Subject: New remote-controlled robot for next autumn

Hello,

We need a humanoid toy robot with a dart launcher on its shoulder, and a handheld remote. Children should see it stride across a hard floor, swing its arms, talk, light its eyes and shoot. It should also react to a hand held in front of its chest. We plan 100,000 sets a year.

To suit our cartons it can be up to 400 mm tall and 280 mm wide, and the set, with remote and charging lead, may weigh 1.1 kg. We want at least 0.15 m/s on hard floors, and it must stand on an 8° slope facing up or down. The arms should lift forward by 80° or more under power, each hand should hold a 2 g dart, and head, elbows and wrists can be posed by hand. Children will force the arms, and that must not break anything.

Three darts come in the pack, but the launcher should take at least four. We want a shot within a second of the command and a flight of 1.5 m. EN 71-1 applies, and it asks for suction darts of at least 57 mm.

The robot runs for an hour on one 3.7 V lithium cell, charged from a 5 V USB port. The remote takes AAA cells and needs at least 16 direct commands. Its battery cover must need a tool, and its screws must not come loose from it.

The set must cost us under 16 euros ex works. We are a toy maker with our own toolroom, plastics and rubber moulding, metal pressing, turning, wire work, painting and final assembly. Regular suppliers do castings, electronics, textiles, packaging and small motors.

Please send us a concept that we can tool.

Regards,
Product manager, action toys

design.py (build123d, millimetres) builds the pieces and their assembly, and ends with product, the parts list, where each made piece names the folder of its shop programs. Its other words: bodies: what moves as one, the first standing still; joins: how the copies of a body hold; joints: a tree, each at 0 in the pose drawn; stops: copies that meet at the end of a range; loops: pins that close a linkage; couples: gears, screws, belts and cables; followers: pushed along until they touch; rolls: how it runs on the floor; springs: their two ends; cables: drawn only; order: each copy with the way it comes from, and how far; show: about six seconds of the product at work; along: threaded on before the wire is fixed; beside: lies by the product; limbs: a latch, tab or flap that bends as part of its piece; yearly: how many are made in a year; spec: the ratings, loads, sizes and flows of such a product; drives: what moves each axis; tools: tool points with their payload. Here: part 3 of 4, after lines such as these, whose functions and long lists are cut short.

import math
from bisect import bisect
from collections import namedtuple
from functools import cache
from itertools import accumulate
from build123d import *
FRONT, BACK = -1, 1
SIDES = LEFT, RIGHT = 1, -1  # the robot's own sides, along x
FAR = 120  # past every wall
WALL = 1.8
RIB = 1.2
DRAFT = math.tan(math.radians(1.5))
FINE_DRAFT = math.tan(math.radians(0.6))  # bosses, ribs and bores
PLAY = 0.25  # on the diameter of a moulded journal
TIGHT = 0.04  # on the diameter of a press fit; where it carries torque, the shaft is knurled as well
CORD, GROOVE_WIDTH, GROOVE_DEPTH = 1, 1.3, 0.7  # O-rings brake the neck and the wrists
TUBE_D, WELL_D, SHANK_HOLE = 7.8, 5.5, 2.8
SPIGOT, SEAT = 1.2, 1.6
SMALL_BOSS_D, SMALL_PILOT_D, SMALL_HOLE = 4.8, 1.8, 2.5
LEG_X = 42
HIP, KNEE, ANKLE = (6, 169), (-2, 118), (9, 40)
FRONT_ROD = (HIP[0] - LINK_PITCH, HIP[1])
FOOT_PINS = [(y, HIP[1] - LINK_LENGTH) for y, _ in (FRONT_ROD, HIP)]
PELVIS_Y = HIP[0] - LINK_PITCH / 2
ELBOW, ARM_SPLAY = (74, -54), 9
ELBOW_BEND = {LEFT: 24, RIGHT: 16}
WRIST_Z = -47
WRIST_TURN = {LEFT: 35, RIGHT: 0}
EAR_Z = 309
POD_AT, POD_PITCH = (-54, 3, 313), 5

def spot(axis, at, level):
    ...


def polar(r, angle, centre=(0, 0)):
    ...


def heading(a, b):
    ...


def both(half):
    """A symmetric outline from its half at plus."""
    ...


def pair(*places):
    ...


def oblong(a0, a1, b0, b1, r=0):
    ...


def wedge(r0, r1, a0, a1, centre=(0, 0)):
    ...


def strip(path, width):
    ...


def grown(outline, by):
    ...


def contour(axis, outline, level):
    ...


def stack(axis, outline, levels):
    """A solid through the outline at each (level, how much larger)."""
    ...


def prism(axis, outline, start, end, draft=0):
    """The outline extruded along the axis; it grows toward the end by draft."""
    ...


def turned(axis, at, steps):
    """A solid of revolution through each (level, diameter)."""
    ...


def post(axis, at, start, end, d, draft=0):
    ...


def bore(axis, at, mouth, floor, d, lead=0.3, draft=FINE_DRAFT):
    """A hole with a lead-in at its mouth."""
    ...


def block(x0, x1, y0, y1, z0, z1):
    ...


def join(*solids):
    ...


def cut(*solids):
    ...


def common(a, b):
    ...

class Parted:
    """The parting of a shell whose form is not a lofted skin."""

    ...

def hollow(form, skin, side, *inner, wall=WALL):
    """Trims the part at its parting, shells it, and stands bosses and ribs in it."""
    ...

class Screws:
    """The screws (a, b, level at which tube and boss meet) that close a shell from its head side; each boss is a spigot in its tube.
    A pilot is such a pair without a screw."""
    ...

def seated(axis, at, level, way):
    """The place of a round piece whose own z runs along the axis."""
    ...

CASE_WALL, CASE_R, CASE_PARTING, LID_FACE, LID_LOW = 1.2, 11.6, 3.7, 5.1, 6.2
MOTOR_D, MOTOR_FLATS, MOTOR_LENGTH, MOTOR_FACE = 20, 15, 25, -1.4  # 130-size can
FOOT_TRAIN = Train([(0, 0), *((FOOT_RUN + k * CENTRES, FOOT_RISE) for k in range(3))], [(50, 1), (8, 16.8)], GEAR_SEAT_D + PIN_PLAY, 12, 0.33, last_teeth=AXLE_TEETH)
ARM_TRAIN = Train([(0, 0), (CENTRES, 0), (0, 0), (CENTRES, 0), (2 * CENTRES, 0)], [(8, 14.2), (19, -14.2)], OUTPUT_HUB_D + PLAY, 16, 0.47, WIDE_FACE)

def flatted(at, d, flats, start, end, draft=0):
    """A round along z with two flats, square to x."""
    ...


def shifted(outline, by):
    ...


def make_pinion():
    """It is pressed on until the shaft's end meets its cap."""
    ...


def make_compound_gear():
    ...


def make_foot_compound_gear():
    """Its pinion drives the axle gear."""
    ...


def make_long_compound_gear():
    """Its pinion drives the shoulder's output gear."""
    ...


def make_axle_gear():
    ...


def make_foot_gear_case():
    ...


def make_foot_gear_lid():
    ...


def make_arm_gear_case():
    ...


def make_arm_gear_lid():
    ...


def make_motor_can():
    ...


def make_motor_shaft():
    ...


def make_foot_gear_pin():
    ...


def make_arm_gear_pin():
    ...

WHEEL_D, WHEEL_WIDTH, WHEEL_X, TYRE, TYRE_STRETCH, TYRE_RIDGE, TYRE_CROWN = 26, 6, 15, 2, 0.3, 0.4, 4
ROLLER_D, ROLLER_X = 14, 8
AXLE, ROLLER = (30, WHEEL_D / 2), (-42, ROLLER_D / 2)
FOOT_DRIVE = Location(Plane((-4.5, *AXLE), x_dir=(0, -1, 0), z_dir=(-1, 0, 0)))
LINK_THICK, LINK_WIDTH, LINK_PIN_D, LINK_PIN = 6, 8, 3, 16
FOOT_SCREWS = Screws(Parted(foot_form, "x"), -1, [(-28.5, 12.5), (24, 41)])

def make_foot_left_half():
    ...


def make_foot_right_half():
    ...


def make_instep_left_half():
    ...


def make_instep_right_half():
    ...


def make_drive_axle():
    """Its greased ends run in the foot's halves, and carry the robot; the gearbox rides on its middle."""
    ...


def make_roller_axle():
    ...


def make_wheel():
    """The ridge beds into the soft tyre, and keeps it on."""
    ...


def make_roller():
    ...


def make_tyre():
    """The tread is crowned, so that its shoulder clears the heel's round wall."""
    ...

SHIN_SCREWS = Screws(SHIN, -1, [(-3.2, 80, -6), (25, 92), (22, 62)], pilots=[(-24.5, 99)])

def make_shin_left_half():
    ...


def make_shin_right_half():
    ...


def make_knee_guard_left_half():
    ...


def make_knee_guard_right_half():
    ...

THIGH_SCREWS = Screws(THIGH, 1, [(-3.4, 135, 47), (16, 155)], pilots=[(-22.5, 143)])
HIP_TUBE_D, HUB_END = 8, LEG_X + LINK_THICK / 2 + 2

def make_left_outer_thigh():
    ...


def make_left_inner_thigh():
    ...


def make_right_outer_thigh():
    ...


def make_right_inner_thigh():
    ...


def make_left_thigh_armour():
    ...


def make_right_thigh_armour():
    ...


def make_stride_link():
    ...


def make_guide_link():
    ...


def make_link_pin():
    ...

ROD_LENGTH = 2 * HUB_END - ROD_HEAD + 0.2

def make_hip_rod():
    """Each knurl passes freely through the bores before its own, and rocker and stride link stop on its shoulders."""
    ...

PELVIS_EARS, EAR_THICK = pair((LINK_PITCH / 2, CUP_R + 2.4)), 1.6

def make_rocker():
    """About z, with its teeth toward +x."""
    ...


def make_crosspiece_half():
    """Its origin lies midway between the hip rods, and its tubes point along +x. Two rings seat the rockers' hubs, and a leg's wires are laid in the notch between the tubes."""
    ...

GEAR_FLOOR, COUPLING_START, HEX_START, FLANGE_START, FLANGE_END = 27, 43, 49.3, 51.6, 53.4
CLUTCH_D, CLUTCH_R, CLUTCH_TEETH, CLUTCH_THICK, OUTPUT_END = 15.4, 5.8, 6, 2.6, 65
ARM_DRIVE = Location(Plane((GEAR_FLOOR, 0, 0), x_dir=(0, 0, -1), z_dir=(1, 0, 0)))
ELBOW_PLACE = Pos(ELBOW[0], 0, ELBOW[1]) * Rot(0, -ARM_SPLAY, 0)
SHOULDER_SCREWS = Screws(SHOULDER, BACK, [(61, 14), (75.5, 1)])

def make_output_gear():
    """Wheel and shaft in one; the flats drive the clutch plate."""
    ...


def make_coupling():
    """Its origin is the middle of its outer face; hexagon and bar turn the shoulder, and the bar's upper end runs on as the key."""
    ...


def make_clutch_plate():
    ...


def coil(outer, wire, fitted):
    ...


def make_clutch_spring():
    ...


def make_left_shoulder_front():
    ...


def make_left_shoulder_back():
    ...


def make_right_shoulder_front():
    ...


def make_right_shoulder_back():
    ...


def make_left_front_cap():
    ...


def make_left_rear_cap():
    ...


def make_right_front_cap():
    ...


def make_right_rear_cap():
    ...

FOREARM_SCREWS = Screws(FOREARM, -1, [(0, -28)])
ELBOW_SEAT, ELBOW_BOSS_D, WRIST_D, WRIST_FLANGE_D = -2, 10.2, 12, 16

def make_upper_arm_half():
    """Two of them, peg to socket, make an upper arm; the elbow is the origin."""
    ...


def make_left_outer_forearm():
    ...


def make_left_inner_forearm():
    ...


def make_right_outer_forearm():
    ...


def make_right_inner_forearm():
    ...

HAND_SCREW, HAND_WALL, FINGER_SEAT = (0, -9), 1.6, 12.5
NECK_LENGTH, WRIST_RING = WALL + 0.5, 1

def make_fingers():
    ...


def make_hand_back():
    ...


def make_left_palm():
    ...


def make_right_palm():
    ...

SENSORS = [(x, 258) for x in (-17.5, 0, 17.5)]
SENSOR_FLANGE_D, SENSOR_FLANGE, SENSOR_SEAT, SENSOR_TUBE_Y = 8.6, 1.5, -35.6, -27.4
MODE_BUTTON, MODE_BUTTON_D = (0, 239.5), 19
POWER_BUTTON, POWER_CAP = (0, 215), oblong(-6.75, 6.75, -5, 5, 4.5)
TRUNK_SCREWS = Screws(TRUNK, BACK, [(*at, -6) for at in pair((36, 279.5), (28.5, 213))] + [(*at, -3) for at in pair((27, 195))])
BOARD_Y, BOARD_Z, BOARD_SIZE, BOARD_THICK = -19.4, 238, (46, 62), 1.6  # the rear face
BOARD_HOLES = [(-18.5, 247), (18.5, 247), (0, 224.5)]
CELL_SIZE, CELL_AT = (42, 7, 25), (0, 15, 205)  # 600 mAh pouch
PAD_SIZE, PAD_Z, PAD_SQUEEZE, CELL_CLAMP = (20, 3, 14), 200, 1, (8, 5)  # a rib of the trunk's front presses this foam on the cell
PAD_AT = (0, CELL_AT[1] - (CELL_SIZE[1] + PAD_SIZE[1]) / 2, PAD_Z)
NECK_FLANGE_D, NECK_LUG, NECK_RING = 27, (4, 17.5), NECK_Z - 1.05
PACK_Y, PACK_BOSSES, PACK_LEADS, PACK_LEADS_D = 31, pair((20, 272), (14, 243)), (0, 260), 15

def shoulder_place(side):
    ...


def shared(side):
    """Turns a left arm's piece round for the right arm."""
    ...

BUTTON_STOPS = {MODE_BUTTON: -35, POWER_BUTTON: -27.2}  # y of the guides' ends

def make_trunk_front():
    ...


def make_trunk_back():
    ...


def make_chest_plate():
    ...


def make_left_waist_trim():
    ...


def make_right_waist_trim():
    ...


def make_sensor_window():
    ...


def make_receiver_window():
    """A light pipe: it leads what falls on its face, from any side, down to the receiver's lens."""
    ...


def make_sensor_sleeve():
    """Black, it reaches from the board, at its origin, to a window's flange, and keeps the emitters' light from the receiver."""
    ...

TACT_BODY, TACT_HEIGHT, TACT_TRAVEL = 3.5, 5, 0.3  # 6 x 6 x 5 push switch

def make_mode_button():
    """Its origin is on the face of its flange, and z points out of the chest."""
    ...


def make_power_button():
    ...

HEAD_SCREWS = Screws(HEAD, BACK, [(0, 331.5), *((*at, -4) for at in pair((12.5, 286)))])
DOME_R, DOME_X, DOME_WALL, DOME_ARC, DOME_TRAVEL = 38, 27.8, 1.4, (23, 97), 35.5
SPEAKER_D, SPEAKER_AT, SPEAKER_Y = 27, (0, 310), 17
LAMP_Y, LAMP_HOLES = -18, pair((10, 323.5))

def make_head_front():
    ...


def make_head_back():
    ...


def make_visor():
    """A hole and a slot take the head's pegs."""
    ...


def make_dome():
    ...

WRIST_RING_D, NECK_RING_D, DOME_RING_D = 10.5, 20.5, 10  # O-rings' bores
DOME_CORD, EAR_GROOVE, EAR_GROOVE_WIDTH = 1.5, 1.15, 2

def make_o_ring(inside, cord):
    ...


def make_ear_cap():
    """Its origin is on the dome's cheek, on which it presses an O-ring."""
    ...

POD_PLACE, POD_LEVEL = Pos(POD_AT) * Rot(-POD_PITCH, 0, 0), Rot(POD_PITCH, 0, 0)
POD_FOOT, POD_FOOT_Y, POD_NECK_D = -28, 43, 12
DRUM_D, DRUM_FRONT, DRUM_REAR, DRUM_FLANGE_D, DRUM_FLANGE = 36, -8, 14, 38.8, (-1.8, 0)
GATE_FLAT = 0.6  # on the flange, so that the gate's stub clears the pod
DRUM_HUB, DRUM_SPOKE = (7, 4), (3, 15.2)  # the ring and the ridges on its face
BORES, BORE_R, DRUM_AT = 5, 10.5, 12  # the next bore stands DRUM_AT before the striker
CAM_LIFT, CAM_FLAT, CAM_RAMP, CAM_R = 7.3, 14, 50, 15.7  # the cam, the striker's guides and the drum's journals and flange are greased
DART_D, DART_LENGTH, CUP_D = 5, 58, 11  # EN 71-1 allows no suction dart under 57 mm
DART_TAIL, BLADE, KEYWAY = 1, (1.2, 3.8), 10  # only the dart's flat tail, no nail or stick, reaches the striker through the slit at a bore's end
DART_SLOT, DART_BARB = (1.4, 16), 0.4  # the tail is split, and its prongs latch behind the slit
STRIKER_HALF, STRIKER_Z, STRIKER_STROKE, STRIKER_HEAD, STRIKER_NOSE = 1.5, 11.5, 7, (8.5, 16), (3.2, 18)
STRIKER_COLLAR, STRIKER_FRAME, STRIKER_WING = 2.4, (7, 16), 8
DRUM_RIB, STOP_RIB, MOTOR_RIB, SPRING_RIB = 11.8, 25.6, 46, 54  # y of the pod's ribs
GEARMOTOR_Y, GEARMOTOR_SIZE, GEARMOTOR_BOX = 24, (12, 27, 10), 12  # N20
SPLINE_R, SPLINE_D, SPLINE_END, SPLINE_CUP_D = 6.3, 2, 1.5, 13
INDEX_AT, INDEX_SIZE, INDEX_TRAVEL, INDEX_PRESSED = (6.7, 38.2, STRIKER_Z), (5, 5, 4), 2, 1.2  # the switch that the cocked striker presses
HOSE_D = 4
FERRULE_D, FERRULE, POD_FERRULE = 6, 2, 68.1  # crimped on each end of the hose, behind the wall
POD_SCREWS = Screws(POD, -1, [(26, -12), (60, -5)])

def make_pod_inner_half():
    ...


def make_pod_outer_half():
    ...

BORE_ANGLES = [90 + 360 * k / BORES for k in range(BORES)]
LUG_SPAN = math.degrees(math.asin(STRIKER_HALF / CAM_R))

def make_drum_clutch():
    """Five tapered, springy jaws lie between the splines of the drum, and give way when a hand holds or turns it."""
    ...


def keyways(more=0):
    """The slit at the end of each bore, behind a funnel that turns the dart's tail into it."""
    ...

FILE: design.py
@cache
def make_drum():
    floor = DRUM_REAR
    section = lambda a, y: Wire.make_polygon([spot("y", polar(r, a), level) for r, level in ((15, y), (20, y), (20, 30), (15, 30))])
    ramp = lambda start: Solid.make_loft([section(start + CAM_RAMP * k / 5, floor + CAM_LIFT * k / 5) for k in range(6)])
    cliffs = [a - LUG_SPAN for a in BORE_ANGLES]
    rim = floor + CAM_LIFT
    face = DRUM_FRONT + WALL
    with BuildPart() as drum:
        join(turned("y", (0, 0), [(DRUM_FRONT, DRUM_D - 5), (DRUM_FRONT + 2, DRUM_D - 0.1), (DRUM_FLANGE[0], DRUM_D), (DRUM_FLANGE[0], DRUM_FLANGE_D - 0.1),
                                  (DRUM_FLANGE[1], DRUM_FLANGE_D), (DRUM_FLANGE[1], DRUM_D), (rim, DRUM_D - 0.45)]))
        cut(prism("y", oblong(DRUM_FLANGE_D / 2 - GATE_FLAT, FAR, -FAR, FAR), DRUM_FLANGE[1], DRUM_FRONT, DRAFT))
        cut(turned("y", (0, 0), [(face, DRUM_D - 6.5), (DRUM_FRONT + 3, 2 * CAM_R - 0.6), (rim + 1, 2 * CAM_R)]))
        cut(*(prism("y", wedge(14, 21, a, a + CAM_FLAT + 0.5), floor, 30, FINE_DRAFT) for a in cliffs))
        cut(*(ramp(a + CAM_FLAT) for a in cliffs))
        join(*(post("y", polar(BORE_R, a), DRUM_REAR, DRUM_FRONT - 0.8, DART_D + 2.2, FINE_DRAFT) for a in BORE_ANGLES))
        join(post("y", (0, 0), SPLINE_END, face - 0.5, SPLINE_CUP_D + 2, FINE_DRAFT))
        cut(post("y", (0, 0), face, SPLINE_END + 0.1, SPLINE_CUP_D - 0.1, FINE_DRAFT))
        join(*(post("y", polar(SPLINE_R, a + s * 90 / BORES), SPLINE_END, face - 0.5, SPLINE_D, FINE_DRAFT) for a in BORE_ANGLES for s in SIDES))
        join(post("y", (0, 0), DRUM_FRONT - 1.2, DRUM_FRONT + 0.5, DRUM_HUB[0], DRAFT))
        join(*(prism("y", strip([polar(r, a + 180 / BORES) for r in DRUM_SPOKE], RIB), DRUM_FRONT - 0.6, DRUM_FRONT + 0.5, DRAFT) for a in BORE_ANGLES))
        cut(post("y", (0, 0), DRUM_FRONT, DRUM_FRONT - 2, DRUM_HUB[1], DRAFT))
        cut(*(turned("y", polar(BORE_R, a), [(DRUM_FRONT - 1, DART_D + 1), (DRUM_FRONT, DART_D + 0.55), (DRUM_REAR - KEYWAY, DART_D + PLAY)]) for a in BORE_ANGLES), *keyways())
    return drum.part


STRIKER_Y = DRUM_REAR + CAM_LIFT  # cocked
STRIKER_STOP = STOP_RIB + WALL + STRIKER_STROKE - STRIKER_Y
STRIKER_SHOULDER = STRIKER_STOP + STRIKER_COLLAR
STRIKER_COIL = dict(outer=6, wire=0.5, fitted=SPRING_RIB - STRIKER_Y - STRIKER_SHOULDER)


@cache
def make_striker():
    """Its origin is on the drum's axis, level with its face. The nose rides on the cam's whole width, and the collar ends each shot on the pod's rib.
    The frame holds the spring, so that both go into the pod as one, uncocked, with the cam's flat before them."""
    z, (low, high), (nose, top), (bottom, _) = STRIKER_Z, STRIKER_HEAD, STRIKER_NOSE, STRIKER_FRAME
    seat, bore_r, room = STRIKER_SHOULDER, STRIKER_COIL["outer"] / 2 - STRIKER_COIL["wire"] - 0.3, STRIKER_COIL["outer"] / 2 + 0.2
    end = seat + STRIKER_COIL["fitted"] + STRIKER_STROKE + 0.7
    outline = [(0, low), (STRIKER_STOP + 0.5, low), (STRIKER_STOP + 0.5, bottom), (end + 2, bottom, 1), (end + 2, high - 2), (end, high), (nose, high), (nose, top, 0.8), (0, top)]
    nubs = [oblong(seat - 1, seat + 5.5, z - bore_r + 0.3, z + bore_r - 0.3, 0.9), oblong(end - 1.2, end + 1, z - bore_r + 0.3, z + bore_r - 0.3, 0.9)]
    with BuildPart() as striker:
        join(common(prism("x", outline, -STRIKER_HALF, STRIKER_HALF), prism("z", [(-STRIKER_HALF, 0, 1.4), (2, 0), (2, FAR), (-STRIKER_HALF, FAR)], 0, FAR)))
        cut(prism("x", oblong(seat, end, z - room, z + room), -2, 2))
        join(*(prism("x", nub, -1, 1) for nub in nubs))
        join(stack("x", oblong(STRIKER_STOP, seat, bottom, high), [(-4, -0.04), (0, 0), (4, -0.04)]))
        join(prism("x", oblong(STRIKER_STOP + 0.4, seat - 0.03, z - 1.5, z + 1.5), 3, STRIKER_WING, -FINE_DRAFT))
    return striker.part


@cache
def make_striker_spring():
    return coil(**STRIKER_COIL)


CUP_LENGTH, CUP_SOCKET = 10, 4.5


@cache
def make_dart_shaft():
    """From its tail at the origin along z."""
    length, seat, (slot, deep), (thick, wide) = DART_LENGTH - CUP_LENGTH, DART_TAIL + KEYWAY, DART_SLOT, BLADE
    tail = both([(wide / 2 - 0.3, 0), (wide / 2 + DART_BARB, 0.55), (wide / 2 + DART_BARB, 0.65), (wide / 2, DART_TAIL + 0.15), (wide / 2, seat + 1)])
    with BuildPart() as shaft:
        join(turned("z", (0, 0), [(seat, DART_D), (length, DART_D), (length, 3), (length + 2.5, 3), (length + 2.5, 3.6), (length + CUP_SOCKET, 2.8)]))
        join(prism("x", tail, -thick / 2, thick / 2))
        cut(stack("x", oblong(-slot / 2, slot / 2, -2, deep, 0.6), [(-3, 0.04), (0, 0), (3, 0.04)]))
        cut(*(prism("x", oblong(-1.1, 1.1, deep + 1.5, 23.5, 1), s * 0.6, s * 5, DRAFT) for s in (1, -1)))
    return shaft.part


@cache
def make_dart_cup():
    """Moulded over the shaft's barb, from its shoulder at the origin."""
    with BuildPart() as cup:
        join(turned("z", (0, 0), [(0, 5.8), (5, 6.2), (CUP_LENGTH - 0.8, CUP_D), (CUP_LENGTH, CUP_D)]))
        cut(turned("z", (0, 0), [(0, 3), (2.5, 3), (2.5, 3.6), (CUP_SOCKET, 2.8)]), turned("z", (0, 0), [(6.2, 3.5), (CUP_LENGTH, CUP_D - 1.4)]))
    return cup.part


# ---------------------------------------------------------------- backpack
PACK_MID, PACK_END, PACK_SHELF = POD_AT[1] + POD_FOOT_Y, 60, POD_AT[2] + POD_FOOT
PACK_SHOULDER = [(43, 271, 2), (20, 292, 2)]
PACK = [(24, 233, 4), (42, 252, 4), *PACK_SHOULDER, (-26, 292, 2), (-38, PACK_SHELF, 2), (-66, PACK_SHELF, 3), (-66, 273, 3), (-44, 254, 2), (-24, 233, 4)]
PACK_SWITCH, PACK_SOCKET = (-7, 259), (8, 259)
PACK_BOARD_Y, PACK_BOARD_Z, PACK_BOARD_SIZE, PACK_BOARD_HOLES = 53, 260, (46, 32), pair((19, 260))  # the face toward the rear wall


def pack_form(side, wall):
    depth = abs((PACK_END if side > 0 else PACK_Y) - PACK_MID)
    return stack("y", PACK, [(PACK_MID - side * bool(wall), -wall), (PACK_MID + side * (depth - 3 - wall / 2), -wall - 0.25), (PACK_MID + side * (depth - wall), -1.9 - 0.4 * wall)])


PACK_PARTING = Parted(pack_form, "y", PACK_MID)
PACK_SCREWS = Screws(PACK_PARTING, BACK, [(33, 259), (-38, 268), (0, 285), (0, 239.5)])
PACK_RIDGE, PACK_RIDGE_HALF = [(-16.5, -1), (10, -1), (8, 1.2), (-14.5, 1.2)], 7  # along the left shoulder, under the hose's socket
PACK_HOSE = Pos(34, PACK_MID, 279.2) * Rot(0, 180 - heading(*PACK_SHOULDER), 0)


def pack_openings():
    """For the pod's neck and the hose."""
    return [Pos(POD_AT) * post("z", (0, POD_FOOT_Y), POD_FOOT - 5, POD_FOOT + 2, POD_NECK_D + 0.1), PACK_HOSE * post("z", (0, 0), -4, 7, HOSE_D + 0.1)]

def pack_half(side):
    inner = PACK_SCREWS.bosses(side) + [post("y", at, PACK_BOARD_Y, 70, SMALL_BOSS_D, FINE_DRAFT) for at in PACK_BOARD_HOLES if side == BACK]
    for x in (POD_AT[0] - 6.4, POD_AT[0] + 6.4):  # these ribs key the pod's flange
        inner.append(prism("y", oblong(x - 1.2, x + 1.2, PACK_SHELF - 4.2, PACK_SHELF - 0.5), PACK_MID + side * 8.1, PACK_MID + side * 20, FINE_DRAFT))
    with BuildPart() as half:
        join(pack_form(side, 0), PACK_HOSE * turned("z", (0, 0), [(-1, 9.5), (2, 9), (2.4, 7.2), (5, 6.8), (5.2, 3)]))
        join(PACK_HOSE * prism("y", PACK_RIDGE, 0, side * PACK_RIDGE_HALF, -DRAFT))
        hollow(pack_form, PACK_PARTING, side, *inner)
        if side == FRONT:
            cut(*(post("y", at, 0, PACK_MID, SHANK_HOLE) for at in PACK_BOSSES), post("y", PACK_LEADS, 0, PACK_MID, PACK_LEADS_D))
        else:
            cut(*(bore("y", at, PACK_BOARD_Y, PACK_END - 1.1, SMALL_PILOT_D) for at in PACK_BOARD_HOLES))
            cut(prism("y", shifted(oblong(-3.4, 3.4, -2.4, 2.4, 0.5), PACK_SWITCH), 55, FAR), prism("y", shifted(oblong(-5.8, 5.8, -3.8, 3.8, 1.5), PACK_SOCKET), 55, FAR))
            cut(*(prism("y", oblong(-16, 16, z, z + 1.6, 0.7), PACK_END - 0.7, FAR) for z in (268, 272, 276)))
        cut(*pack_openings(), *PACK_SCREWS.holes(side))
    return half.part


@cache
def make_backpack_front():
    return pack_half(FRONT)


@cache
def make_backpack_back():
    return pack_half(BACK)

# ---------------------------------------------------------------- boards and bought units
# On a board, x and y are its own and its parts stand on top; the sockets are on the underside.
MAIN_BOARD, PACK_BOARD = seated("y", (0, BOARD_Z), BOARD_Y, FRONT), seated("y", (0, PACK_BOARD_Z), PACK_BOARD_Y - BOARD_THICK, BACK)
LAMP_Z, LAMP_SIZE = 317, (28, 20)
LAMP_BOARD = seated("y", (0, LAMP_Z), LAMP_Y + BOARD_THICK, FRONT)
BOARD_SCREW_HOLE = 2.6
Connector = namedtuple("Connector", "socket plug ways pitch hole ends front back high mated")
PH, XH = (2, 0.75, 1.95, 1.7, 2.8, 6, 8), (2.5, 0.95, 2.45, 2.35, 3.4, 7, 9.8)  # JST
PAIR, LAUNCHER_LEAD = Connector("Socket", "Plug", 2, *PH), Connector("Launcher socket", "Launcher plug", 3, *PH)
CELL_LEAD, SUPPLY_LEAD = Connector("Cell socket", "Cell plug", 3, *XH), Connector("Supply socket", "Supply plug", 4, *XH)
LAMP_LEAD = Connector("Lamp socket", "Lamp plug", 2, *XH)  # it carries the cell's plus, and can't be swapped with a motor's or the speaker's PH plug
MAIN_SOCKETS = {
    "left foot": (PAIR, (12, 211)), "right foot": (PAIR, (-12, 211)), "left shoulder": (PAIR, (8.8, 252)), "right shoulder": (PAIR, (-8.8, 252)),
    "speaker": (PAIR, (-6, 265.5)), "lamps": (LAMP_LEAD, (-15, 265.5)), "supply": (SUPPLY_LEAD, (13, 265.5))}
PACK_SOCKETS = {"cell": (CELL_LEAD, (-8, 248.5)), "outlet": (SUPPLY_LEAD, (9, 248.5)), "launcher": (LAUNCHER_LEAD, (12, 272))}
LAMP_SOCKETS = {"lamp board": (PAIR, (0, 318))}


def on_board(place, at):
    """A point (x, z) of the robot on an upright board."""
    p = (place.inverse() * Pos(at[0], 0, at[1])).position
    return round(p.X, 3), round(p.Y, 3)


def socket_place(place, at):
    return place * Pos(*on_board(place, at)) * Rot(180, 0, 0)


def bare_board(place, size, screws, sockets):
    with BuildPart() as board:
        with BuildSketch():
            RectangleRounded(*size, 2)
            with Locations(*(on_board(place, at) for at in screws)):
                Circle(BOARD_SCREW_HOLE / 2, mode=Mode.SUBTRACT)
            for kind, at in sockets.values():
                with Locations(on_board(place, at)), GridLocations(kind.pitch, 0, kind.ways, 1):
                    Circle(kind.hole / 2, mode=Mode.SUBTRACT)
        extrude(amount=BOARD_THICK)
    return board.part


@cache
def make_main_board():
    return bare_board(MAIN_BOARD, BOARD_SIZE, BOARD_HOLES, MAIN_SOCKETS)


@cache
def make_charging_board():
    return bare_board(PACK_BOARD, PACK_BOARD_SIZE, PACK_BOARD_HOLES, PACK_SOCKETS)


@cache
def make_lamp_board():
    return bare_board(LAMP_BOARD, LAMP_SIZE, LAMP_HOLES, LAMP_SOCKETS)


def abreast(count):
    """The places of so many pins or wires side by side, in half pitches."""
    return range(count - 1, -count, -2)


@cache
def make_socket(kind):
    half = kind.pitch * (kind.ways - 1) / 2 + kind.ends
    with BuildPart() as socket:
        join(block(-half, half, -kind.front, kind.back, 0, kind.high), *(post("z", (s * kind.pitch / 2, 0), -2.4, 1, kind.hole - 0.15) for s in abreast(kind.ways)))
        cut(block(0.55 - half, half - 0.55, 0.5 - kind.front, kind.back - 0.5, 1.5, FAR), block(-1, 1, -FAR, 0, 2.5, FAR))
    return socket.part


@cache
def make_plug(kind):
    half, top = kind.pitch * (kind.ways - 1) / 2 + kind.ends - 0.05, kind.mated
    body = half - 0.5 + TIGHT / 2
    with BuildPart() as plug:
        join(block(-body, body, 0.5 - kind.front, kind.back - 0.5, 1.5, top), block(-0.9, 0.9, -kind.front, 0, 2.6, top), block(-half, half, -kind.front, kind.back, top - 1.2, top))
    return plug.part


INDEX_NOSE = INDEX_AT[1] - STRIKER_Y - STRIKER_SHOULDER
INDEX_PINS = [(s, -1.2) for s in SIDES]


@cache
def make_index_switch():
    """Its origin is the middle of its face, and its plunger points along -y."""
    wide, long, high = INDEX_SIZE
    with BuildPart() as body:
        join(block(-wide / 2, wide / 2, 0, long, -high / 2, high / 2), *(post("y", at, 1, long + 1.8, 0.5) for at in INDEX_PINS))
        cut(turned("y", (0, 0), [(-1, 1.7), (0.6, 1.7), (0.6, 2.5), (1.4 + INDEX_TRAVEL, 2.5)]))
    return body.part


@cache
def make_index_plunger():
    collar = 0.6 + INDEX_PRESSED
    with BuildPart() as plunger:
        join(turned("y", (0, 0), [(0.05 - INDEX_NOSE, 1), (0.35 - INDEX_NOSE, 1.6), (collar, 1.6), (collar, 2.4), (collar + 0.8, 2.4)]))
    return plunger.part


@cache
def make_cell_pad():
    with BuildPart() as pad:
        Box(*PAD_SIZE)
    return pad.part


@cache
def make_switch_body():
    with BuildPart() as body:
        join(block(-3, 3, -3, 3, 0, TACT_BODY))
        cut(turned("z", (0, 0), [(2 - TACT_TRAVEL, 4.7), (3, 4.7), (3, 3.6), (4, 3.6)]))
    return body.part


@cache
def make_switch_plunger():
    with BuildPart() as plunger:
        join(turned("z", (0, 0), [(2, 4.6), (3, 4.6), (3, 3.5), (TACT_HEIGHT, 3.5)]))
    return plunger.part


@cache
def make_cell():
    with BuildPart() as cell:
        Box(*CELL_SIZE)
        fillet(cell.edges().filter_by(Axis.Z), 1.5)
    return cell.part


@cache
def make_speaker():
    """From its rim at the origin to its magnet."""
    with BuildPart() as speaker:
        join(turned("z", (0, 0), [(0, SPEAKER_D), (2, SPEAKER_D), (3.5, 15), (5.5, 15)]))
        cut(turned("z", (0, 0), [(-0.1, SPEAKER_D - 3), (1.5, 10)]))
    return speaker.part


@cache
def make_gearmotor():
    w, length, h = GEARMOTOR_SIZE
    with BuildPart() as motor:
        join(block(-w / 2, w / 2, -h / 2, h / 2, -GEARMOTOR_BOX, 0), Rot(0, 0, 90) * flatted((0, 0), w, h, -length, 1 - GEARMOTOR_BOX), post("z", (0, 0), -1, 0.7, 4))
        join(*(block(s * 3.5, s * 4.5, 1.85, 2.15, -length - 1.5, -GEARMOTOR_BOX) for s in SIDES))
        cut(post("z", (0, 0), -6, 1, 3.06))
    return motor.part


@cache
def make_gearmotor_shaft():
    with BuildPart() as shaft:
        join(post("z", (0, 0), -5.9, GEARMOTOR_Y - DRUM_REAR, 3))
        cut(block(-2, 2, 1, 2, 1, FAR))
    return shaft.part


def tapping_screw(d, length, head_d, head, waist=None):
    shank = [(-waist[1] - 0.3, d), (-waist[1], waist[0]), (0, waist[0])] if waist else [(0, d)]
    with BuildPart() as screw:
        join(turned("z", (0, 0), [(-length, 0.45 * d), (0.8 * d - length, d), *shank, (0, head_d), (0.58 * head, head_d), (head, 0.66 * head_d)]))
        cut(*(Rot(0, 0, a) * prism("y", [(-0.55 * d, head + 0.1), (-0.15 * d, 0.3 * head), (0.15 * d, 0.3 * head), (0.55 * d, head + 0.1)], -0.12 * d, 0.12 * d) for a in (0, 90)))
    return screw.part


@cache
def make_shell_screw():
    return tapping_screw(2.6, 8, 4.9, 2.16)


@cache
def make_small_screw(length, waist=None):
    return tapping_screw(2.3, length, 4.4, 1.91, waist)


@cache
def make_ferrule():
    with BuildPart() as ferrule:
        join(post("z", (0, 0), 0, FERRULE, FERRULE_D))
        cut(post("z", (0, 0), -1, FAR, HOSE_D))
    return ferrule.part


WASHER = 0.8  # DIN 9021 M3


@cache
def make_washer():
    with BuildPart() as washer:
        join(post("z", (0, 0), 0, WASHER, 9))
        cut(post("z", (0, 0), -1, FAR, 3.2))
    return washer.part


def usb_plug(shell, grip):
    """Lying on the floor, with its lead toward +x: shell and grip are (length, width, height)."""
    (a, b, c), (length, width, high) = shell, grip
    with BuildPart() as plug:
        join(prism("x", oblong(-width / 2, width / 2, 0, high, 2), 0, length), post("x", (0, high / 2), length - 1, length + USB_TAIL, 5.5, -DRAFT))
        cut(block(-1, 3, -b / 2, b / 2, (high - c) / 2, (high + c) / 2))
    with BuildPart() as sleeve:
        join(block(-a, 3, -b / 2, b / 2, (high - c) / 2, (high + c) / 2))
        cut(block(-a - 1, -a / 4, 0.3 - b / 2, b / 2 - 0.3, high / 2 - 0.1, (high + c) / 2 - 0.3))
        cut(*(block(-0.55 * a, -0.38 * a, s * b / 7, s * b / 2.9, high / 2, FAR) for s in SIDES))
    return plug.part, sleeve.part


USB_TAIL, USB_LEAD_D = 6, 3.2
USB_A, USB_MICRO = ((12, 12, 4.5), (20, 15.5, 7.5)), ((6, 6.9, 1.8), (16, 10.5, 6.5))
USB_A_PLACE, USB_MICRO_PLACE = Pos(132, 20.5, 0) * Rot(0, 0, 28), Pos(-58, 88, 0) * Rot(0, 0, 52)


@cache
def make_usb_a_grip():
    return usb_plug(*USB_A)[0]


@cache
def make_usb_a_shell():
    return usb_plug(*USB_A)[1]


@cache
def make_micro_usb_grip():
    return usb_plug(*USB_MICRO)[0]


@cache
def make_micro_usb_shell():
    return usb_plug(*USB_MICRO)[1]


# ---------------------------------------------------------------- remote control
REMOTE_PLACE = Pos(81, -133, 0) * Rot(0, 0, 10)
REMOTE = both([(35, -38, 1), (42, -44, 2), (70, -44, 3), (81, -30, 3), (71, 10, 2), (75, 31, 3), (63, 51, 3), (38, 51, 2), (33, 48, 1)])
REMOTE_MID, REMOTE_TOP, REMOTE_CHAMFER = 11, 19, 2.5
PANEL, PANEL_THICK = both([(57.5, -29, 1), (64.5, -20, 1), (55, 33, 1), (51, 37, 1)]), 1.2
CLUSTER, KEY_TOP, KEY_PLAY = (33, 13.5), REMOTE_TOP + 1.8, 0.25
ARROW = [(7, 7.5, 0.6), (12, 12.5, 0.6), (9, 16, 1), (-9, 16, 1), (-12, 12.5, 0.6), (-7, 7.5, 0.6)]
WING = [(9, -5.5, 0.6), (14, -10.5, 0.6), (18.5, -5, 1), (18.5, 5, 1), (14, 10.5, 0.6), (9, 5.5, 0.6)]
GABLE, BAR = both([(10.5, 2, 1), (10.5, 7, 1), (4, 12.5, 1)]), oblong(-7.5, 7.5, -3.25, 3.25, 1)
STOP_KEY = both([(7, -3.25, 1), (10, 3.25, 1)])
upside_down = lambda outline: [(-a, -b, r) for a, b, r in outline]
KEYS = [shifted(key, at) for at in pair(CLUSTER) for key in (ARROW, upside_down(ARROW), WING, upside_down(WING), oblong(-7, 7, -5.5, 5.5, 1))]
KEYS += [shifted(key, (0, 15)) for key in (GABLE, upside_down(GABLE))]
KEYS += [shifted(key, (28.5 * k, -10)) for k, key in zip((-1, 0, 1), (BAR, STOP_KEY, BAR))] + [shifted(BAR, (19 * k, -20)) for k in range(-2, 3)]
KEY_CENTRES = [tuple(round(sum(p[i] for p in key) / len(key), 2) for i in (0, 1)) for key in KEYS]
PILOT_LAMP = (0, 31.5)
KEY_BOARD_Z, KEY_BOARD_THICK, MAT_THICK, KEY_STROKE, KEY_WEB = 14, 1.2, 1, 0.65, 0.8
PILL_D, PILL_THICK, PILL_PROUD = 4, 0.5, 0.15
KEY_BOARD, KEY_BOARD_HOLES = both([(36, -33, 1), (41, -37.5, 1), (57, -37.5, 3), (57, 44.5, 3)]), pair((45, 41), (50, -33.5))
KEY_BOARD_POSTS = pair((38, 13), (16, 28), (19, -24))
MAT_Z, EMITTER_D = KEY_BOARD_Z + KEY_BOARD_THICK, 5.4
AAA_D, AAA_LENGTH, AAA_Z, AAA_ROWS = 10.3, 44.3, 6.9, (5.5, -5.5)  # IEC R03
BAY_X, BAY_Y, BAY_ROOF, DOOR_THICK, DOOR_SCREWS = (-24.3, 25.2), 11.1, 12.4, 1.3, [(1, 17), (1, -17)]
SADDLES, SADDLE_D = (-16, 17), 10.6
DOOR = oblong(BAY_X[0] - 2, BAY_X[1] + 2, -22.5, 22.5, 3)
STRIP, CONTACT_WIDTH, TAG_WIDTH, TAG_HOLE = 0.3, 6, 1.2, 1.5
CONTACT_X, BRIDGE_X = BAY_X[1] - STRIP, BAY_X[0] + STRIP
CELL_COIL = dict(outer=4.2, wire=0.4, fitted=CONTACT_X - BRIDGE_X - AAA_LENGTH)
TERMINAL = both([(CONTACT_WIDTH / 2, 3.4, 0.5), (CONTACT_WIDTH / 2, BAY_ROOF, 0.2), (TAG_WIDTH / 2, BAY_ROOF, 0.2), (TAG_WIDTH / 2, MAT_Z, 0.2)])
BRIDGE_TAG = [(AAA_ROWS[0] + s * TAG_WIDTH / 2, z, 0.2) for s, z in ((1, BAY_ROOF - 0.2), (1, MAT_Z), (-1, MAT_Z), (-1, BAY_ROOF - 0.2))]
BRIDGE = both([(BAY_Y + 1.4, 1.7, 0.5), (BAY_Y + 1.4, BAY_ROOF - 0.2, 0.5), *BRIDGE_TAG])
TAGS = [(x, y) for x in (CONTACT_X + STRIP / 2, BRIDGE_X - STRIP / 2) for y in AAA_ROWS]  # each contact is soldered into the board
DOOR_SEAT, DOOR_BOSS, DOOR_SCREW, DOOR_WAIST, DOOR_HOLE = 2.1, 3.4, 10, (1.7, 5.4), 1.9  # a screw's thread is driven through the door, and keeps it there


@cache
def remote_form(side, wall):
    face = REMOTE_TOP if side > 0 else 0
    levels = [(REMOTE_MID - side * bool(wall), -wall), (face - side * (REMOTE_CHAMFER + 0.4 * wall), -wall - 0.2), (face - side * wall, -REMOTE_CHAMFER - 0.4 * wall)]
    return Solid.make_loft([contour("z", [(*p[:2], q[2]) for p, q in zip(grown(REMOTE, by), REMOTE)], level) for level, by in levels], ruled=True)


REMOTE_PARTING = Parted(remote_form, "z", REMOTE_MID)
REMOTE_SCREWS = Screws(REMOTE_PARTING, -1, [(*at, 10) for at in pair((63, 36), (68, -33))])


def emitter_notch():
    return post("y", (0, REMOTE_MID), 44, 55, EMITTER_D)


@cache
def make_remote_top():
    ledge = REMOTE_TOP - PANEL_THICK
    with BuildPart() as top:
        join(remote_form(1, 0))
        hollow(remote_form, REMOTE_PARTING, 1, *REMOTE_SCREWS.bosses(1), prism("z", grown(PANEL, 0.9), ledge - 1.2, REMOTE_TOP))
        cut(prism("z", grown(PANEL, 0.1), ledge, FAR), prism("z", grown(PANEL, -2), REMOTE_MID, FAR), emitter_notch(), *REMOTE_SCREWS.holes(1))
    return top.part


@cache
def make_key_panel():
    with BuildPart() as panel:
        join(prism("z", PANEL, 0, PANEL_THICK))
        cut(*(prism("z", grown(key, KEY_PLAY), -1, FAR) for key in KEYS), post("z", PILOT_LAMP, -1, FAR, 2.4))
    return panel.part


PILLS = [Pos(*at, KEY_STROKE - PILL_PROUD) for at in KEY_CENTRES]


@cache
def make_carbon_pill():
    with BuildPart() as pill:
        join(post("z", (0, 0), 0, PILL_THICK, PILL_D))
    return pill.part


@cache
def make_keypad():
    """Each key stands on a thin web, with a carbon pill moulded into its underside; the panel bears on the rim."""
    with BuildPart() as pad:
        join(prism("z", grown(PANEL, -2.3), 0, REMOTE_TOP - PANEL_THICK - MAT_Z))
        cut(prism("z", grown(PANEL, -3.5), MAT_THICK, FAR))
        join(*(stack("z", key, [(KEY_STROKE, 0), (KEY_TOP - MAT_Z - 0.4, -0.1), (KEY_TOP - MAT_Z, -0.4)]) for key in KEYS))
        cut(*(prism("z", grown(key, KEY_WEB), -1, KEY_STROKE) for key in KEYS), post("z", PILOT_LAMP, -1, FAR, 3.6))
        cut(*(place * make_carbon_pill() for place in PILLS))
    return pad.part


def cell_bay():
    """With the grooves of the bridge and the seat of the door."""
    return [
        prism("z", oblong(*BAY_X, -BAY_Y, BAY_Y), BAY_ROOF, -1, FINE_DRAFT),
        prism("z", oblong(BAY_X[0] + 0.01, BAY_X[0] + 1.05, -BAY_Y - 1.5, BAY_Y + 1.5), BAY_ROOF - 0.05, -1, FINE_DRAFT),
        prism("z", grown(DOOR, 0.15), DOOR_THICK + 0.1, -1, DRAFT),
        *(post("z", at, DOOR_BOSS, -1, 7.7, DRAFT) for at in DOOR_SCREWS),
    ]


def cell_saddle(x):
    rib = prism("z", oblong(x - RIB / 2, x + RIB / 2, -BAY_Y - 0.5, BAY_Y + 0.5), BAY_ROOF + 0.5, AAA_Z + 1.5, -FINE_DRAFT)
    return rib.cut(*(post("x", (y, AAA_Z), x - RIB, x + RIB, SADDLE_D) for y in AAA_ROWS))


@cache
def make_remote_bottom():
    inner = REMOTE_SCREWS.bosses(-1) + [post("z", at, KEY_BOARD_Z, 0, SMALL_BOSS_D, FINE_DRAFT) for at in KEY_BOARD_HOLES]
    inner += [post("z", at, KEY_BOARD_Z, 0, 2.4, FINE_DRAFT) for at in KEY_BOARD_POSTS]
    inner += [prism("z", oblong(BAY_X[0] - 1.4, BAY_X[1] + 1.4, -BAY_Y - 1.4, BAY_Y + 1.4, 1), KEY_BOARD_Z, 0, FINE_DRAFT), prism("z", grown(DOOR, 1.4), DOOR_THICK + 1.6, 0)]
    inner += [prism("z", oblong(BAY_X[0] - 1.3, BAY_X[0] + 2.4, -BAY_Y - 2.9, BAY_Y + 2.9, 1), KEY_BOARD_Z - 0.2, 0, FINE_DRAFT)]
    inner += [turned("z", at, [(0, 10.4), (4.8, 10.2), (4.8, SMALL_BOSS_D + 0.4), (KEY_BOARD_Z, SMALL_BOSS_D)]) for at in DOOR_SCREWS]
    with BuildPart() as bottom:
        join(remote_form(-1, 0))
        hollow(remote_form, REMOTE_PARTING, -1, *inner)
        cut(*cell_bay())
        join(*(cell_saddle(x) for x in SADDLES))
        cut(*(block(x + math.copysign(STRIP / 2, x), x - math.copysign(0.9, x), y - 1.7, y + 1.7, BAY_ROOF - 1, FAR) for x, y in TAGS), emitter_notch(), *REMOTE_SCREWS.holes(-1))
        cut(*(bore("z", at, KEY_BOARD_Z, WALL + 1, SMALL_PILOT_D) for at in KEY_BOARD_HOLES))
        thread = DOOR_SEAT + DOOR_WAIST[1]
        cut(*(turned("z", at, [(0, SMALL_HOLE + 0.2), (thread - 0.3, SMALL_HOLE), (thread, SMALL_PILOT_D), (KEY_BOARD_Z - 1, SMALL_PILOT_D - 0.1)]) for at in DOOR_SCREWS))
    return bottom.part


@cache
def make_battery_door():
    with BuildPart() as door:
        join(prism("z", DOOR, DOOR_THICK + 0.1, 0.1, -DRAFT), *(post("z", at, 0.5, DOOR_BOSS, 7.4, -DRAFT) for at in DOOR_SCREWS))
        cut(*(turned("z", at, [(0, 5), (DOOR_SEAT, 4.9), (DOOR_SEAT, DOOR_HOLE), (4, DOOR_HOLE)]) for at in DOOR_SCREWS))
    return door.part


@cache
def make_key_board():
    with BuildPart() as board:
        join(prism("z", KEY_BOARD, 0, KEY_BOARD_THICK))
        cut(*(post("z", at, -1, FAR, BOARD_SCREW_HOLE) for at in KEY_BOARD_HOLES), *(post("z", at, -1, FAR, TAG_HOLE) for at in TAGS))
    return board.part


@cache
def make_aaa_cell():
    with BuildPart() as cell:
        join(turned("z", (0, 0), [(0, AAA_D), (AAA_LENGTH - 1.2, AAA_D), (AAA_LENGTH - 1.2, 3.7), (AAA_LENGTH, 3.7)]))
    return cell.part


@cache
def make_bridge_contact():
    with BuildPart() as bridge:
        join(prism("z", BRIDGE, 0, STRIP))
    return bridge.part


@cache
def make_cell_terminal():
    """It lies on the bay's wall, and its tag stands in the board."""
    with BuildPart() as terminal:
        join(prism("z", TERMINAL, 0, STRIP))
    return terminal.part


@cache
def make_cell_spring():
    return coil(**CELL_COIL)


# ---------------------------------------------------------------- places


def leg_place(side):
    return Pos(side * LEG_X, 0, 0)


def arm_place(side):
    return shoulder_place(side) * shared(side)


def forearm_place(side):
    return shoulder_place(side) * Pos(side * ELBOW[0], 0, ELBOW[1]) * Rot(0, -side * ARM_SPLAY, 0) * Rot(-ELBOW_BEND[side], 0, 0)


def hand_place(side):
    return forearm_place(side) * Pos(0, 0, WRIST_Z) * Rot(0, 0, side * WRIST_TURN[side]) * shared(side)


def along_shoulder(side, level):
    """Turned as the output gear is."""
    return arm_place(side) * ARM_DRIVE * Pos(0, 0, level - GEAR_FLOOR)


STRIDE_ROD, GUIDE_ROD = {LEFT: FRONT_ROD, RIGHT: HIP}, {LEFT: HIP, RIGHT: FRONT_ROD}
GEARBOXES = [(leg_place(s) * FOOT_DRIVE, FOOT_TRAIN) for s in SIDES] + [(arm_place(s) * ARM_DRIVE, ARM_TRAIN) for s in SIDES]
PELVIS = Pos(0, PELVIS_Y, HIP[1])
DRUM_PLACE = POD_PLACE * Rot(0, -DRUM_AT, 0)
DARTS = [DRUM_PLACE * seated("y", polar(BORE_R, BORE_ANGLES[k]), DRUM_REAR + DART_TAIL, FRONT) * Rot(0, 0, BORE_ANGLES[k] - 90) for k in (0, 1, -1)]
FERRULES = [POD_PLACE * seated("y", (0, 0), POD_FERRULE, FRONT), PACK_HOSE * Pos(0, 0, -WALL - FERRULE - 0.06)]
SOCKETS = {name: (kind, socket_place(board, at))
           for board, sockets in ((MAIN_BOARD, MAIN_SOCKETS), (PACK_BOARD, PACK_SOCKETS), (LAMP_BOARD, LAMP_SOCKETS)) for name, (kind, at) in sockets.items()}
SOCKETS_OF = {kind: [place for its, place in SOCKETS.values() if its == kind] for kind in (PAIR, LAUNCHER_LEAD, CELL_LEAD, SUPPLY_LEAD, LAMP_LEAD)}
SWITCHES = [seated("y", at, BOARD_Y - BOARD_THICK, FRONT) for at in BUTTON_STOPS]
CELL_ROWS = [REMOTE_PLACE * seated("x", (y, AAA_Z), x, s) for y, x, s in zip(AAA_ROWS, (BRIDGE_X, CONTACT_X), SIDES)]
WHEELS = [leg_place(s) * seated("x", AXLE, t * WHEEL_X, t) for s in SIDES for t in SIDES]

if __name__ == "__main__":
    legs, arms = [leg_place(s) for s in SIDES], [arm_place(s) for s in SIDES]
    assembly = Compound(children=[
        Location() * make_trunk_front(),  # Trunk front-1
        Location() * make_trunk_back(),  # Trunk back-1
        *[seat * make_shell_screw() for seat in TRUNK_SCREWS.seats()],  # Trunk screw
        Location() * make_chest_plate(),  # Chest plate-1
        Location() * make_left_waist_trim(),  # Left waist trim-1
        Location() * make_right_waist_trim(),  # Right waist trim-1
        *[seated("y", at, SENSOR_SEAT, FRONT) * make_sensor_window() for at in SENSORS[::2]],  # Sensor window
        seated("y", SENSORS[1], SENSOR_SEAT, FRONT) * make_receiver_window(),  # Receiver window-1
        *[seated("y", at, BOARD_Y - BOARD_THICK, FRONT) * make_sensor_sleeve() for at in SENSORS],  # Sensor sleeve
        seated("y", MODE_BUTTON, BUTTON_STOPS[MODE_BUTTON], FRONT) * make_mode_button(),  # Mode button-1
        seated("y", POWER_BUTTON, BUTTON_STOPS[POWER_BUTTON], FRONT) * make_power_button(),  # Power button-1
        MAIN_BOARD * make_main_board(),  # Main board-1
        *[seated("y", at, BOARD_Y, BACK) * make_small_screw(8) for at in BOARD_HOLES],  # Main board screw
        *[place * make_switch_body() for place in SWITCHES],  # Push switch
        *[place * make_switch_plunger() for place in SWITCHES],  # Switch plunger
        *[place * make_socket(PAIR) for place in SOCKETS_OF[PAIR]],  # Socket
        *[place * make_plug(PAIR) for place in SOCKETS_OF[PAIR]],  # Plug
        *[place * make_socket(SUPPLY_LEAD) for place in SOCKETS_OF[SUPPLY_LEAD]],  # Supply socket
        *[place * make_plug(SUPPLY_LEAD) for place in SOCKETS_OF[SUPPLY_LEAD]],  # Supply plug
        SOCKETS["cell"][1] * make_socket(CELL_LEAD),  # Cell socket-1
        SOCKETS["cell"][1] * make_plug(CELL_LEAD),  # Cell plug-1
        SOCKETS["launcher"][1] * make_socket(LAUNCHER_LEAD),  # Launcher socket-1
        SOCKETS["launcher"][1] * make_plug(LAUNCHER_LEAD),  # Launcher plug-1
        SOCKETS["lamps"][1] * make_socket(LAMP_LEAD),  # Lamp socket-1
        SOCKETS["lamps"][1] * make_plug(LAMP_LEAD),  # Lamp plug-1
        Pos(CELL_AT) * make_cell(),  # Lithium cell-1
        Pos(PAD_AT) * make_cell_pad(),  # Cell pad-1
        Location() * make_head_front(),  # Head front-1
        Location() * make_head_back(),  # Head back-1
        *[seat * make_shell_screw() for seat in HEAD_SCREWS.seats()],  # Head screw
        Location() * make_visor(),  # Visor-1
        LAMP_BOARD * make_lamp_board(),  # Lamp board-1
        *[seated("y", at, LAMP_Y + BOARD_THICK, BACK) * make_small_screw(8) for at in LAMP_HOLES],  # Lamp board screw
        seated("y", SPEAKER_AT, SPEAKER_Y, FRONT) * make_speaker(),  # Speaker-1
        Pos(0, 0, EAR_Z) * Rot(90 - sum(DOME_ARC) / 2, 0, 0) * make_dome(),  # Dome-1
        *[seated("x", (0, EAR_Z), s * DOME_X, s) * make_ear_cap() for s in SIDES],  # Ear cap
        *[seated("x", (0, EAR_Z), s * (DOME_X + EAR_GROOVE - DOME_CORD / 2), s) * make_o_ring(DOME_RING_D, DOME_CORD) for s in SIDES],  # Dome ring
        Pos(0, 0, NECK_RING) * make_o_ring(NECK_RING_D, CORD),  # Neck ring-1
        Location() * make_backpack_front(),  # Backpack front-1
        Location() * make_backpack_back(),  # Backpack back-1
        *[seated("y", at, PACK_Y + WALL, BACK) * make_shell_screw() for at in PACK_BOSSES],  # Backpack mounting screw
        *[seat * make_shell_screw() for seat in PACK_SCREWS.seats()],  # Backpack screw
        PACK_BOARD * make_charging_board(),  # Charging board-1
        *[seated("y", at, PACK_BOARD_Y - BOARD_THICK, FRONT) * make_small_screw(7) for at in PACK_BOARD_HOLES],  # Charging board screw
        POD_PLACE * make_pod_inner_half(),  # Pod inner half-1
        POD_PLACE * make_pod_outer_half(),  # Pod outer half-1
        *[POD_PLACE * seat * make_shell_screw() for seat in POD_SCREWS.seats()],  # Pod screw
        POD_PLACE * seated("y", (0, 0), GEARMOTOR_Y, FRONT) * make_gearmotor(),  # Launcher gearmotor-1
        DRUM_PLACE * seated("y", (0, 0), GEARMOTOR_Y, FRONT) * make_gearmotor_shaft(),  # Gearmotor shaft-1
        DRUM_PLACE * make_drum_clutch(),  # Drum clutch-1
        DRUM_PLACE * make_drum(),  # Drum-1
        POD_PLACE * Pos(0, STRIKER_Y, 0) * make_striker(),  # Striker-1
        POD_PLACE * seated("y", (0, STRIKER_Z), SPRING_RIB, FRONT) * make_striker_spring(),  # Striker spring-1
        POD_PLACE * Pos(INDEX_AT) * make_index_switch(),  # Index switch-1
        POD_PLACE * Pos(INDEX_AT) * make_index_plunger(),  # Index plunger-1
        *[place * make_ferrule() for place in FERRULES],  # Hose ferrule
        *[place * make_dart_shaft() for place in DARTS],  # Dart shaft
        *[place * Pos(0, 0, DART_LENGTH - CUP_LENGTH) * make_dart_cup() for place in DARTS],  # Dart cup
        *[place * make_foot_gear_case() for place, _ in GEARBOXES[:2]],  # Foot gear case
        *[place * make_foot_gear_lid() for place, _ in GEARBOXES[:2]],  # Foot gear lid
        *[place * Pos(*at, train.pin_foot) * make_foot_gear_pin() for place, train in GEARBOXES[:2] for at in train.pins],  # Foot gear pin
        *[place * Pos(*at, LID_FACE) * make_small_screw(12) for place, train in GEARBOXES[:2] for at in train.ears],  # Foot gearbox screw
        *[place * make_arm_gear_case() for place, _ in GEARBOXES[2:]],  # Arm gear case
        *[place * make_arm_gear_lid() for place, _ in GEARBOXES[2:]],  # Arm gear lid
        *[place * Pos(*at, train.pin_foot) * make_arm_gear_pin() for place, train in GEARBOXES[2:] for at in train.pins],  # Arm gear pin
        *[place * Pos(*at, LID_FACE) * make_small_screw(8) for place, train in GEARBOXES[2:] for at in train.ears],  # Arm gearbox screw
        *[place * Pos(*train.motor, MOTOR_FACE) * make_motor_can() for place, train in GEARBOXES],  # Motor
        *[place * Pos(*train.motor, MOTOR_FACE) * make_motor_shaft() for place, train in GEARBOXES],  # Motor shaft
        *[place * train.gear(train.stages) * make_pinion() for place, train in GEARBOXES],  # Pinion
        *[place * train.gear(k) * make_compound_gear() for place, train in GEARBOXES for k in range(2, train.stages)],  # Compound gear
        *[place * train.gear(1) * make_foot_compound_gear() for place, train in GEARBOXES[:2]],  # Foot compound gear
        *[place * train.gear(1) * make_long_compound_gear() for place, train in GEARBOXES[2:]],  # Long compound gear
        *[place * train.gear(0) * make_axle_gear() for place, train in GEARBOXES[:2]],  # Axle gear
        *[place * train.gear(0) * make_output_gear() for place, train in GEARBOXES[2:]],  # Output gear
        *[along_shoulder(s, FLANGE_END) * make_coupling() for s in SIDES],  # Coupling
        *[along_shoulder(s, FLANGE_END) * make_clutch_plate() for s in SIDES],  # Clutch plate
        *[along_shoulder(s, FLANGE_END + CLUTCH_THICK) * make_clutch_spring() for s in SIDES],  # Clutch spring
        *[along_shoulder(s, OUTPUT_END) * make_washer() for s in SIDES],  # Clutch washer
        *[along_shoulder(s, OUTPUT_END + WASHER) * make_small_screw(10) for s in SIDES],  # Clutch screw
        shoulder_place(LEFT) * make_left_shoulder_front(),  # Left shoulder front-1
        shoulder_place(LEFT) * make_left_shoulder_back(),  # Left shoulder back-1
        shoulder_place(RIGHT) * make_right_shoulder_front(),  # Right shoulder front-1
        shoulder_place(RIGHT) * make_right_shoulder_back(),  # Right shoulder back-1

        *[shoulder_place(s) * seated("y", (s * x, z), SPIGOT + SEAT, BACK) * make_shell_screw() for s in SIDES for (x, z), _ in SHOULDER_SCREWS.places],  # Shoulder screw
        shoulder_place(LEFT) * make_left_front_cap(),  # Left front cap-1
        shoulder_place(LEFT) * make_left_rear_cap(),  # Left rear cap-1
        shoulder_place(RIGHT) * make_right_front_cap(),  # Right front cap-1
        shoulder_place(RIGHT) * make_right_rear_cap(),  # Right rear cap-1
        *[arm * ELBOW_PLACE * shared(s) * make_upper_arm_half() for arm in arms for s in SIDES],  # Upper arm half
        forearm_place(LEFT) * make_left_outer_forearm(),  # Left outer forearm-1
        forearm_place(LEFT) * make_left_inner_forearm(),  # Left inner forearm-1
        forearm_place(RIGHT) * make_right_outer_forearm(),  # Right outer forearm-1
        forearm_place(RIGHT) * make_right_inner_forearm(),  # Right inner forearm-1
        *[forearm_place(s) * shared(s) * seat * make_shell_screw() for s in SIDES for seat in (seated("x", (0, 0), ELBOW_SEAT, -1), *FOREARM_SCREWS.seats())],  # Forearm screw
        *[hand_place(s) * make_hand_back() for s in SIDES],  # Hand back
        *[hand_place(s) * make_fingers() for s in SIDES],  # Fingers
        hand_place(LEFT) * make_left_palm(),  # Left palm-1
        hand_place(RIGHT) * shared(RIGHT) * make_right_palm(),  # Right palm-1
        *[hand_place(s) * seated("x", HAND_SCREW, -SPIGOT - SEAT, -1) * make_shell_screw() for s in SIDES],  # Hand screw
        *[hand_place(s) * Pos(0, 0, WRIST_RING) * make_o_ring(WRIST_RING_D, CORD) for s in SIDES],  # Wrist ring
        *[PELVIS * shared(s) * make_crosspiece_half() for s in SIDES],  # Crosspiece half
        *[PELVIS * shared(s) * seated("x", PELVIS_EARS[0], EAR_THICK, 1) * make_small_screw(8) for s in SIDES],  # Crosspiece screw
        *[seated("x", STRIDE_ROD[s], 0, 1) * shared(s) * make_rocker() for s in SIDES],  # Rocker
        *[seated("x", STRIDE_ROD[s], s * (HUB_END - ROD_LENGTH), -s) * make_hip_rod() for s in SIDES],  # Hip rod
        *[Pos(s * LEG_X, *STRIDE_ROD[s]) * shared(s) * make_stride_link() for s in SIDES],  # Stride link
        *[Pos(s * LEG_X, *GUIDE_ROD[s]) * shared(s) * make_guide_link() for s in SIDES],  # Guide link
        *[leg * seated("x", at, -LINK_PIN / 2, 1) * make_link_pin() for leg in legs for at in FOOT_PINS],  # Link pin
        Location() * make_left_outer_thigh(),  # Left outer thigh-1
        Location() * make_left_inner_thigh(),  # Left inner thigh-1
        Location() * make_right_outer_thigh(),  # Right outer thigh-1
        Location() * make_right_inner_thigh(),  # Right inner thigh-1
        *[seated("x", at, s * (level + SPIGOT + SEAT), s) * make_shell_screw() for s in SIDES for at, level in THIGH_SCREWS.places],  # Thigh screw
        Location() * make_left_thigh_armour(),  # Left thigh armour-1
        Location() * make_right_thigh_armour(),  # Right thigh armour-1
        *[leg * make_shin_left_half() for leg in legs],  # Shin left half
        *[leg * make_shin_right_half() for leg in legs],  # Shin right half
        *[leg * seat * make_shell_screw() for leg in legs for seat in SHIN_SCREWS.seats()],  # Shin screw
        *[leg * make_knee_guard_left_half() for leg in legs],  # Knee guard left half
        *[leg * make_knee_guard_right_half() for leg in legs],  # Knee guard right half
        *[leg * make_foot_left_half() for leg in legs],  # Foot left half
        *[leg * make_foot_right_half() for leg in legs],  # Foot right half
        *[leg * seat * make_shell_screw() for leg in legs for seat in FOOT_SCREWS.seats()],  # Foot screw
        *[leg * make_instep_left_half() for leg in legs],  # Instep left half
        *[leg * make_instep_right_half() for leg in legs],  # Instep right half
        *[leg * seated("x", AXLE, 0, 1) * make_drive_axle() for leg in legs],  # Drive axle
        *[leg * seated("x", ROLLER, 0, 1) * make_roller_axle() for leg in legs],  # Roller axle
        *[place * make_wheel() for place in WHEELS],  # Wheel
        *[place * make_tyre() for place in WHEELS],  # Tyre
        *[leg * seated("x", ROLLER, s * ROLLER_X, s) * make_roller() for leg in legs for s in SIDES],  # Roller
        REMOTE_PLACE * make_remote_bottom(),  # Remote bottom-1
        REMOTE_PLACE * make_remote_top(),  # Remote top-1
        *[REMOTE_PLACE * seat * make_shell_screw() for seat in REMOTE_SCREWS.seats()],  # Remote screw
        REMOTE_PLACE * Pos(0, 0, REMOTE_TOP - PANEL_THICK) * make_key_panel(),  # Key panel-1
        REMOTE_PLACE * Pos(0, 0, MAT_Z) * make_keypad(),  # Keypad-1
        *[REMOTE_PLACE * Pos(0, 0, MAT_Z) * place * make_carbon_pill() for place in PILLS],  # Carbon pill
        REMOTE_PLACE * Pos(0, 0, KEY_BOARD_Z) * make_key_board(),  # Key board-1
        *[REMOTE_PLACE * Pos(*at, MAT_Z) * make_small_screw(8) for at in KEY_BOARD_HOLES],  # Key board screw
        REMOTE_PLACE * seated("x", (0, 0), BAY_X[0], 1) * make_bridge_contact(),  # Bridge contact-1
        *[REMOTE_PLACE * seated("x", (y, 0), CONTACT_X, 1) * make_cell_terminal() for y in AAA_ROWS],  # Cell terminal
        *[place * make_cell_spring() for place in CELL_ROWS],  # Cell spring
        *[place * Pos(0, 0, CELL_COIL["fitted"]) * make_aaa_cell() for place in CELL_ROWS],  # AAA cell
        REMOTE_PLACE * make_battery_door(),  # Battery door-1
        *[REMOTE_PLACE * seated("z", at, DOOR_SEAT, -1) * make_small_screw(DOOR_SCREW, DOOR_WAIST) for at in DOOR_SCREWS],  # Door screw
        USB_A_PLACE * make_usb_a_grip(),  # USB-A grip-1
        USB_A_PLACE * make_usb_a_shell(),  # USB-A shell-1
        USB_MICRO_PLACE * make_micro_usb_grip(),  # Micro-USB grip-1
        USB_MICRO_PLACE * make_micro_usb_shell(),  # Micro-USB shell-1
    ])

# ---------------------------------------------------------------- the product
HAND = {LEFT: "left", RIGHT: "right"}
X, Y, Z = Vector(1, 0, 0), Vector(0, 1, 0), Vector(0, 0, 1)


def xyz(vector):
    return [round(v, 4) for v in vector]


def point(place, *at):
    return xyz((place * Pos(*at)).position)


def pointing(place, way=Z):
    return xyz((place * Pos(way)).position - place.position)


def copies(name, count, first=1):
    return [f"{name}-{k}" for k in range(first, first + count)]
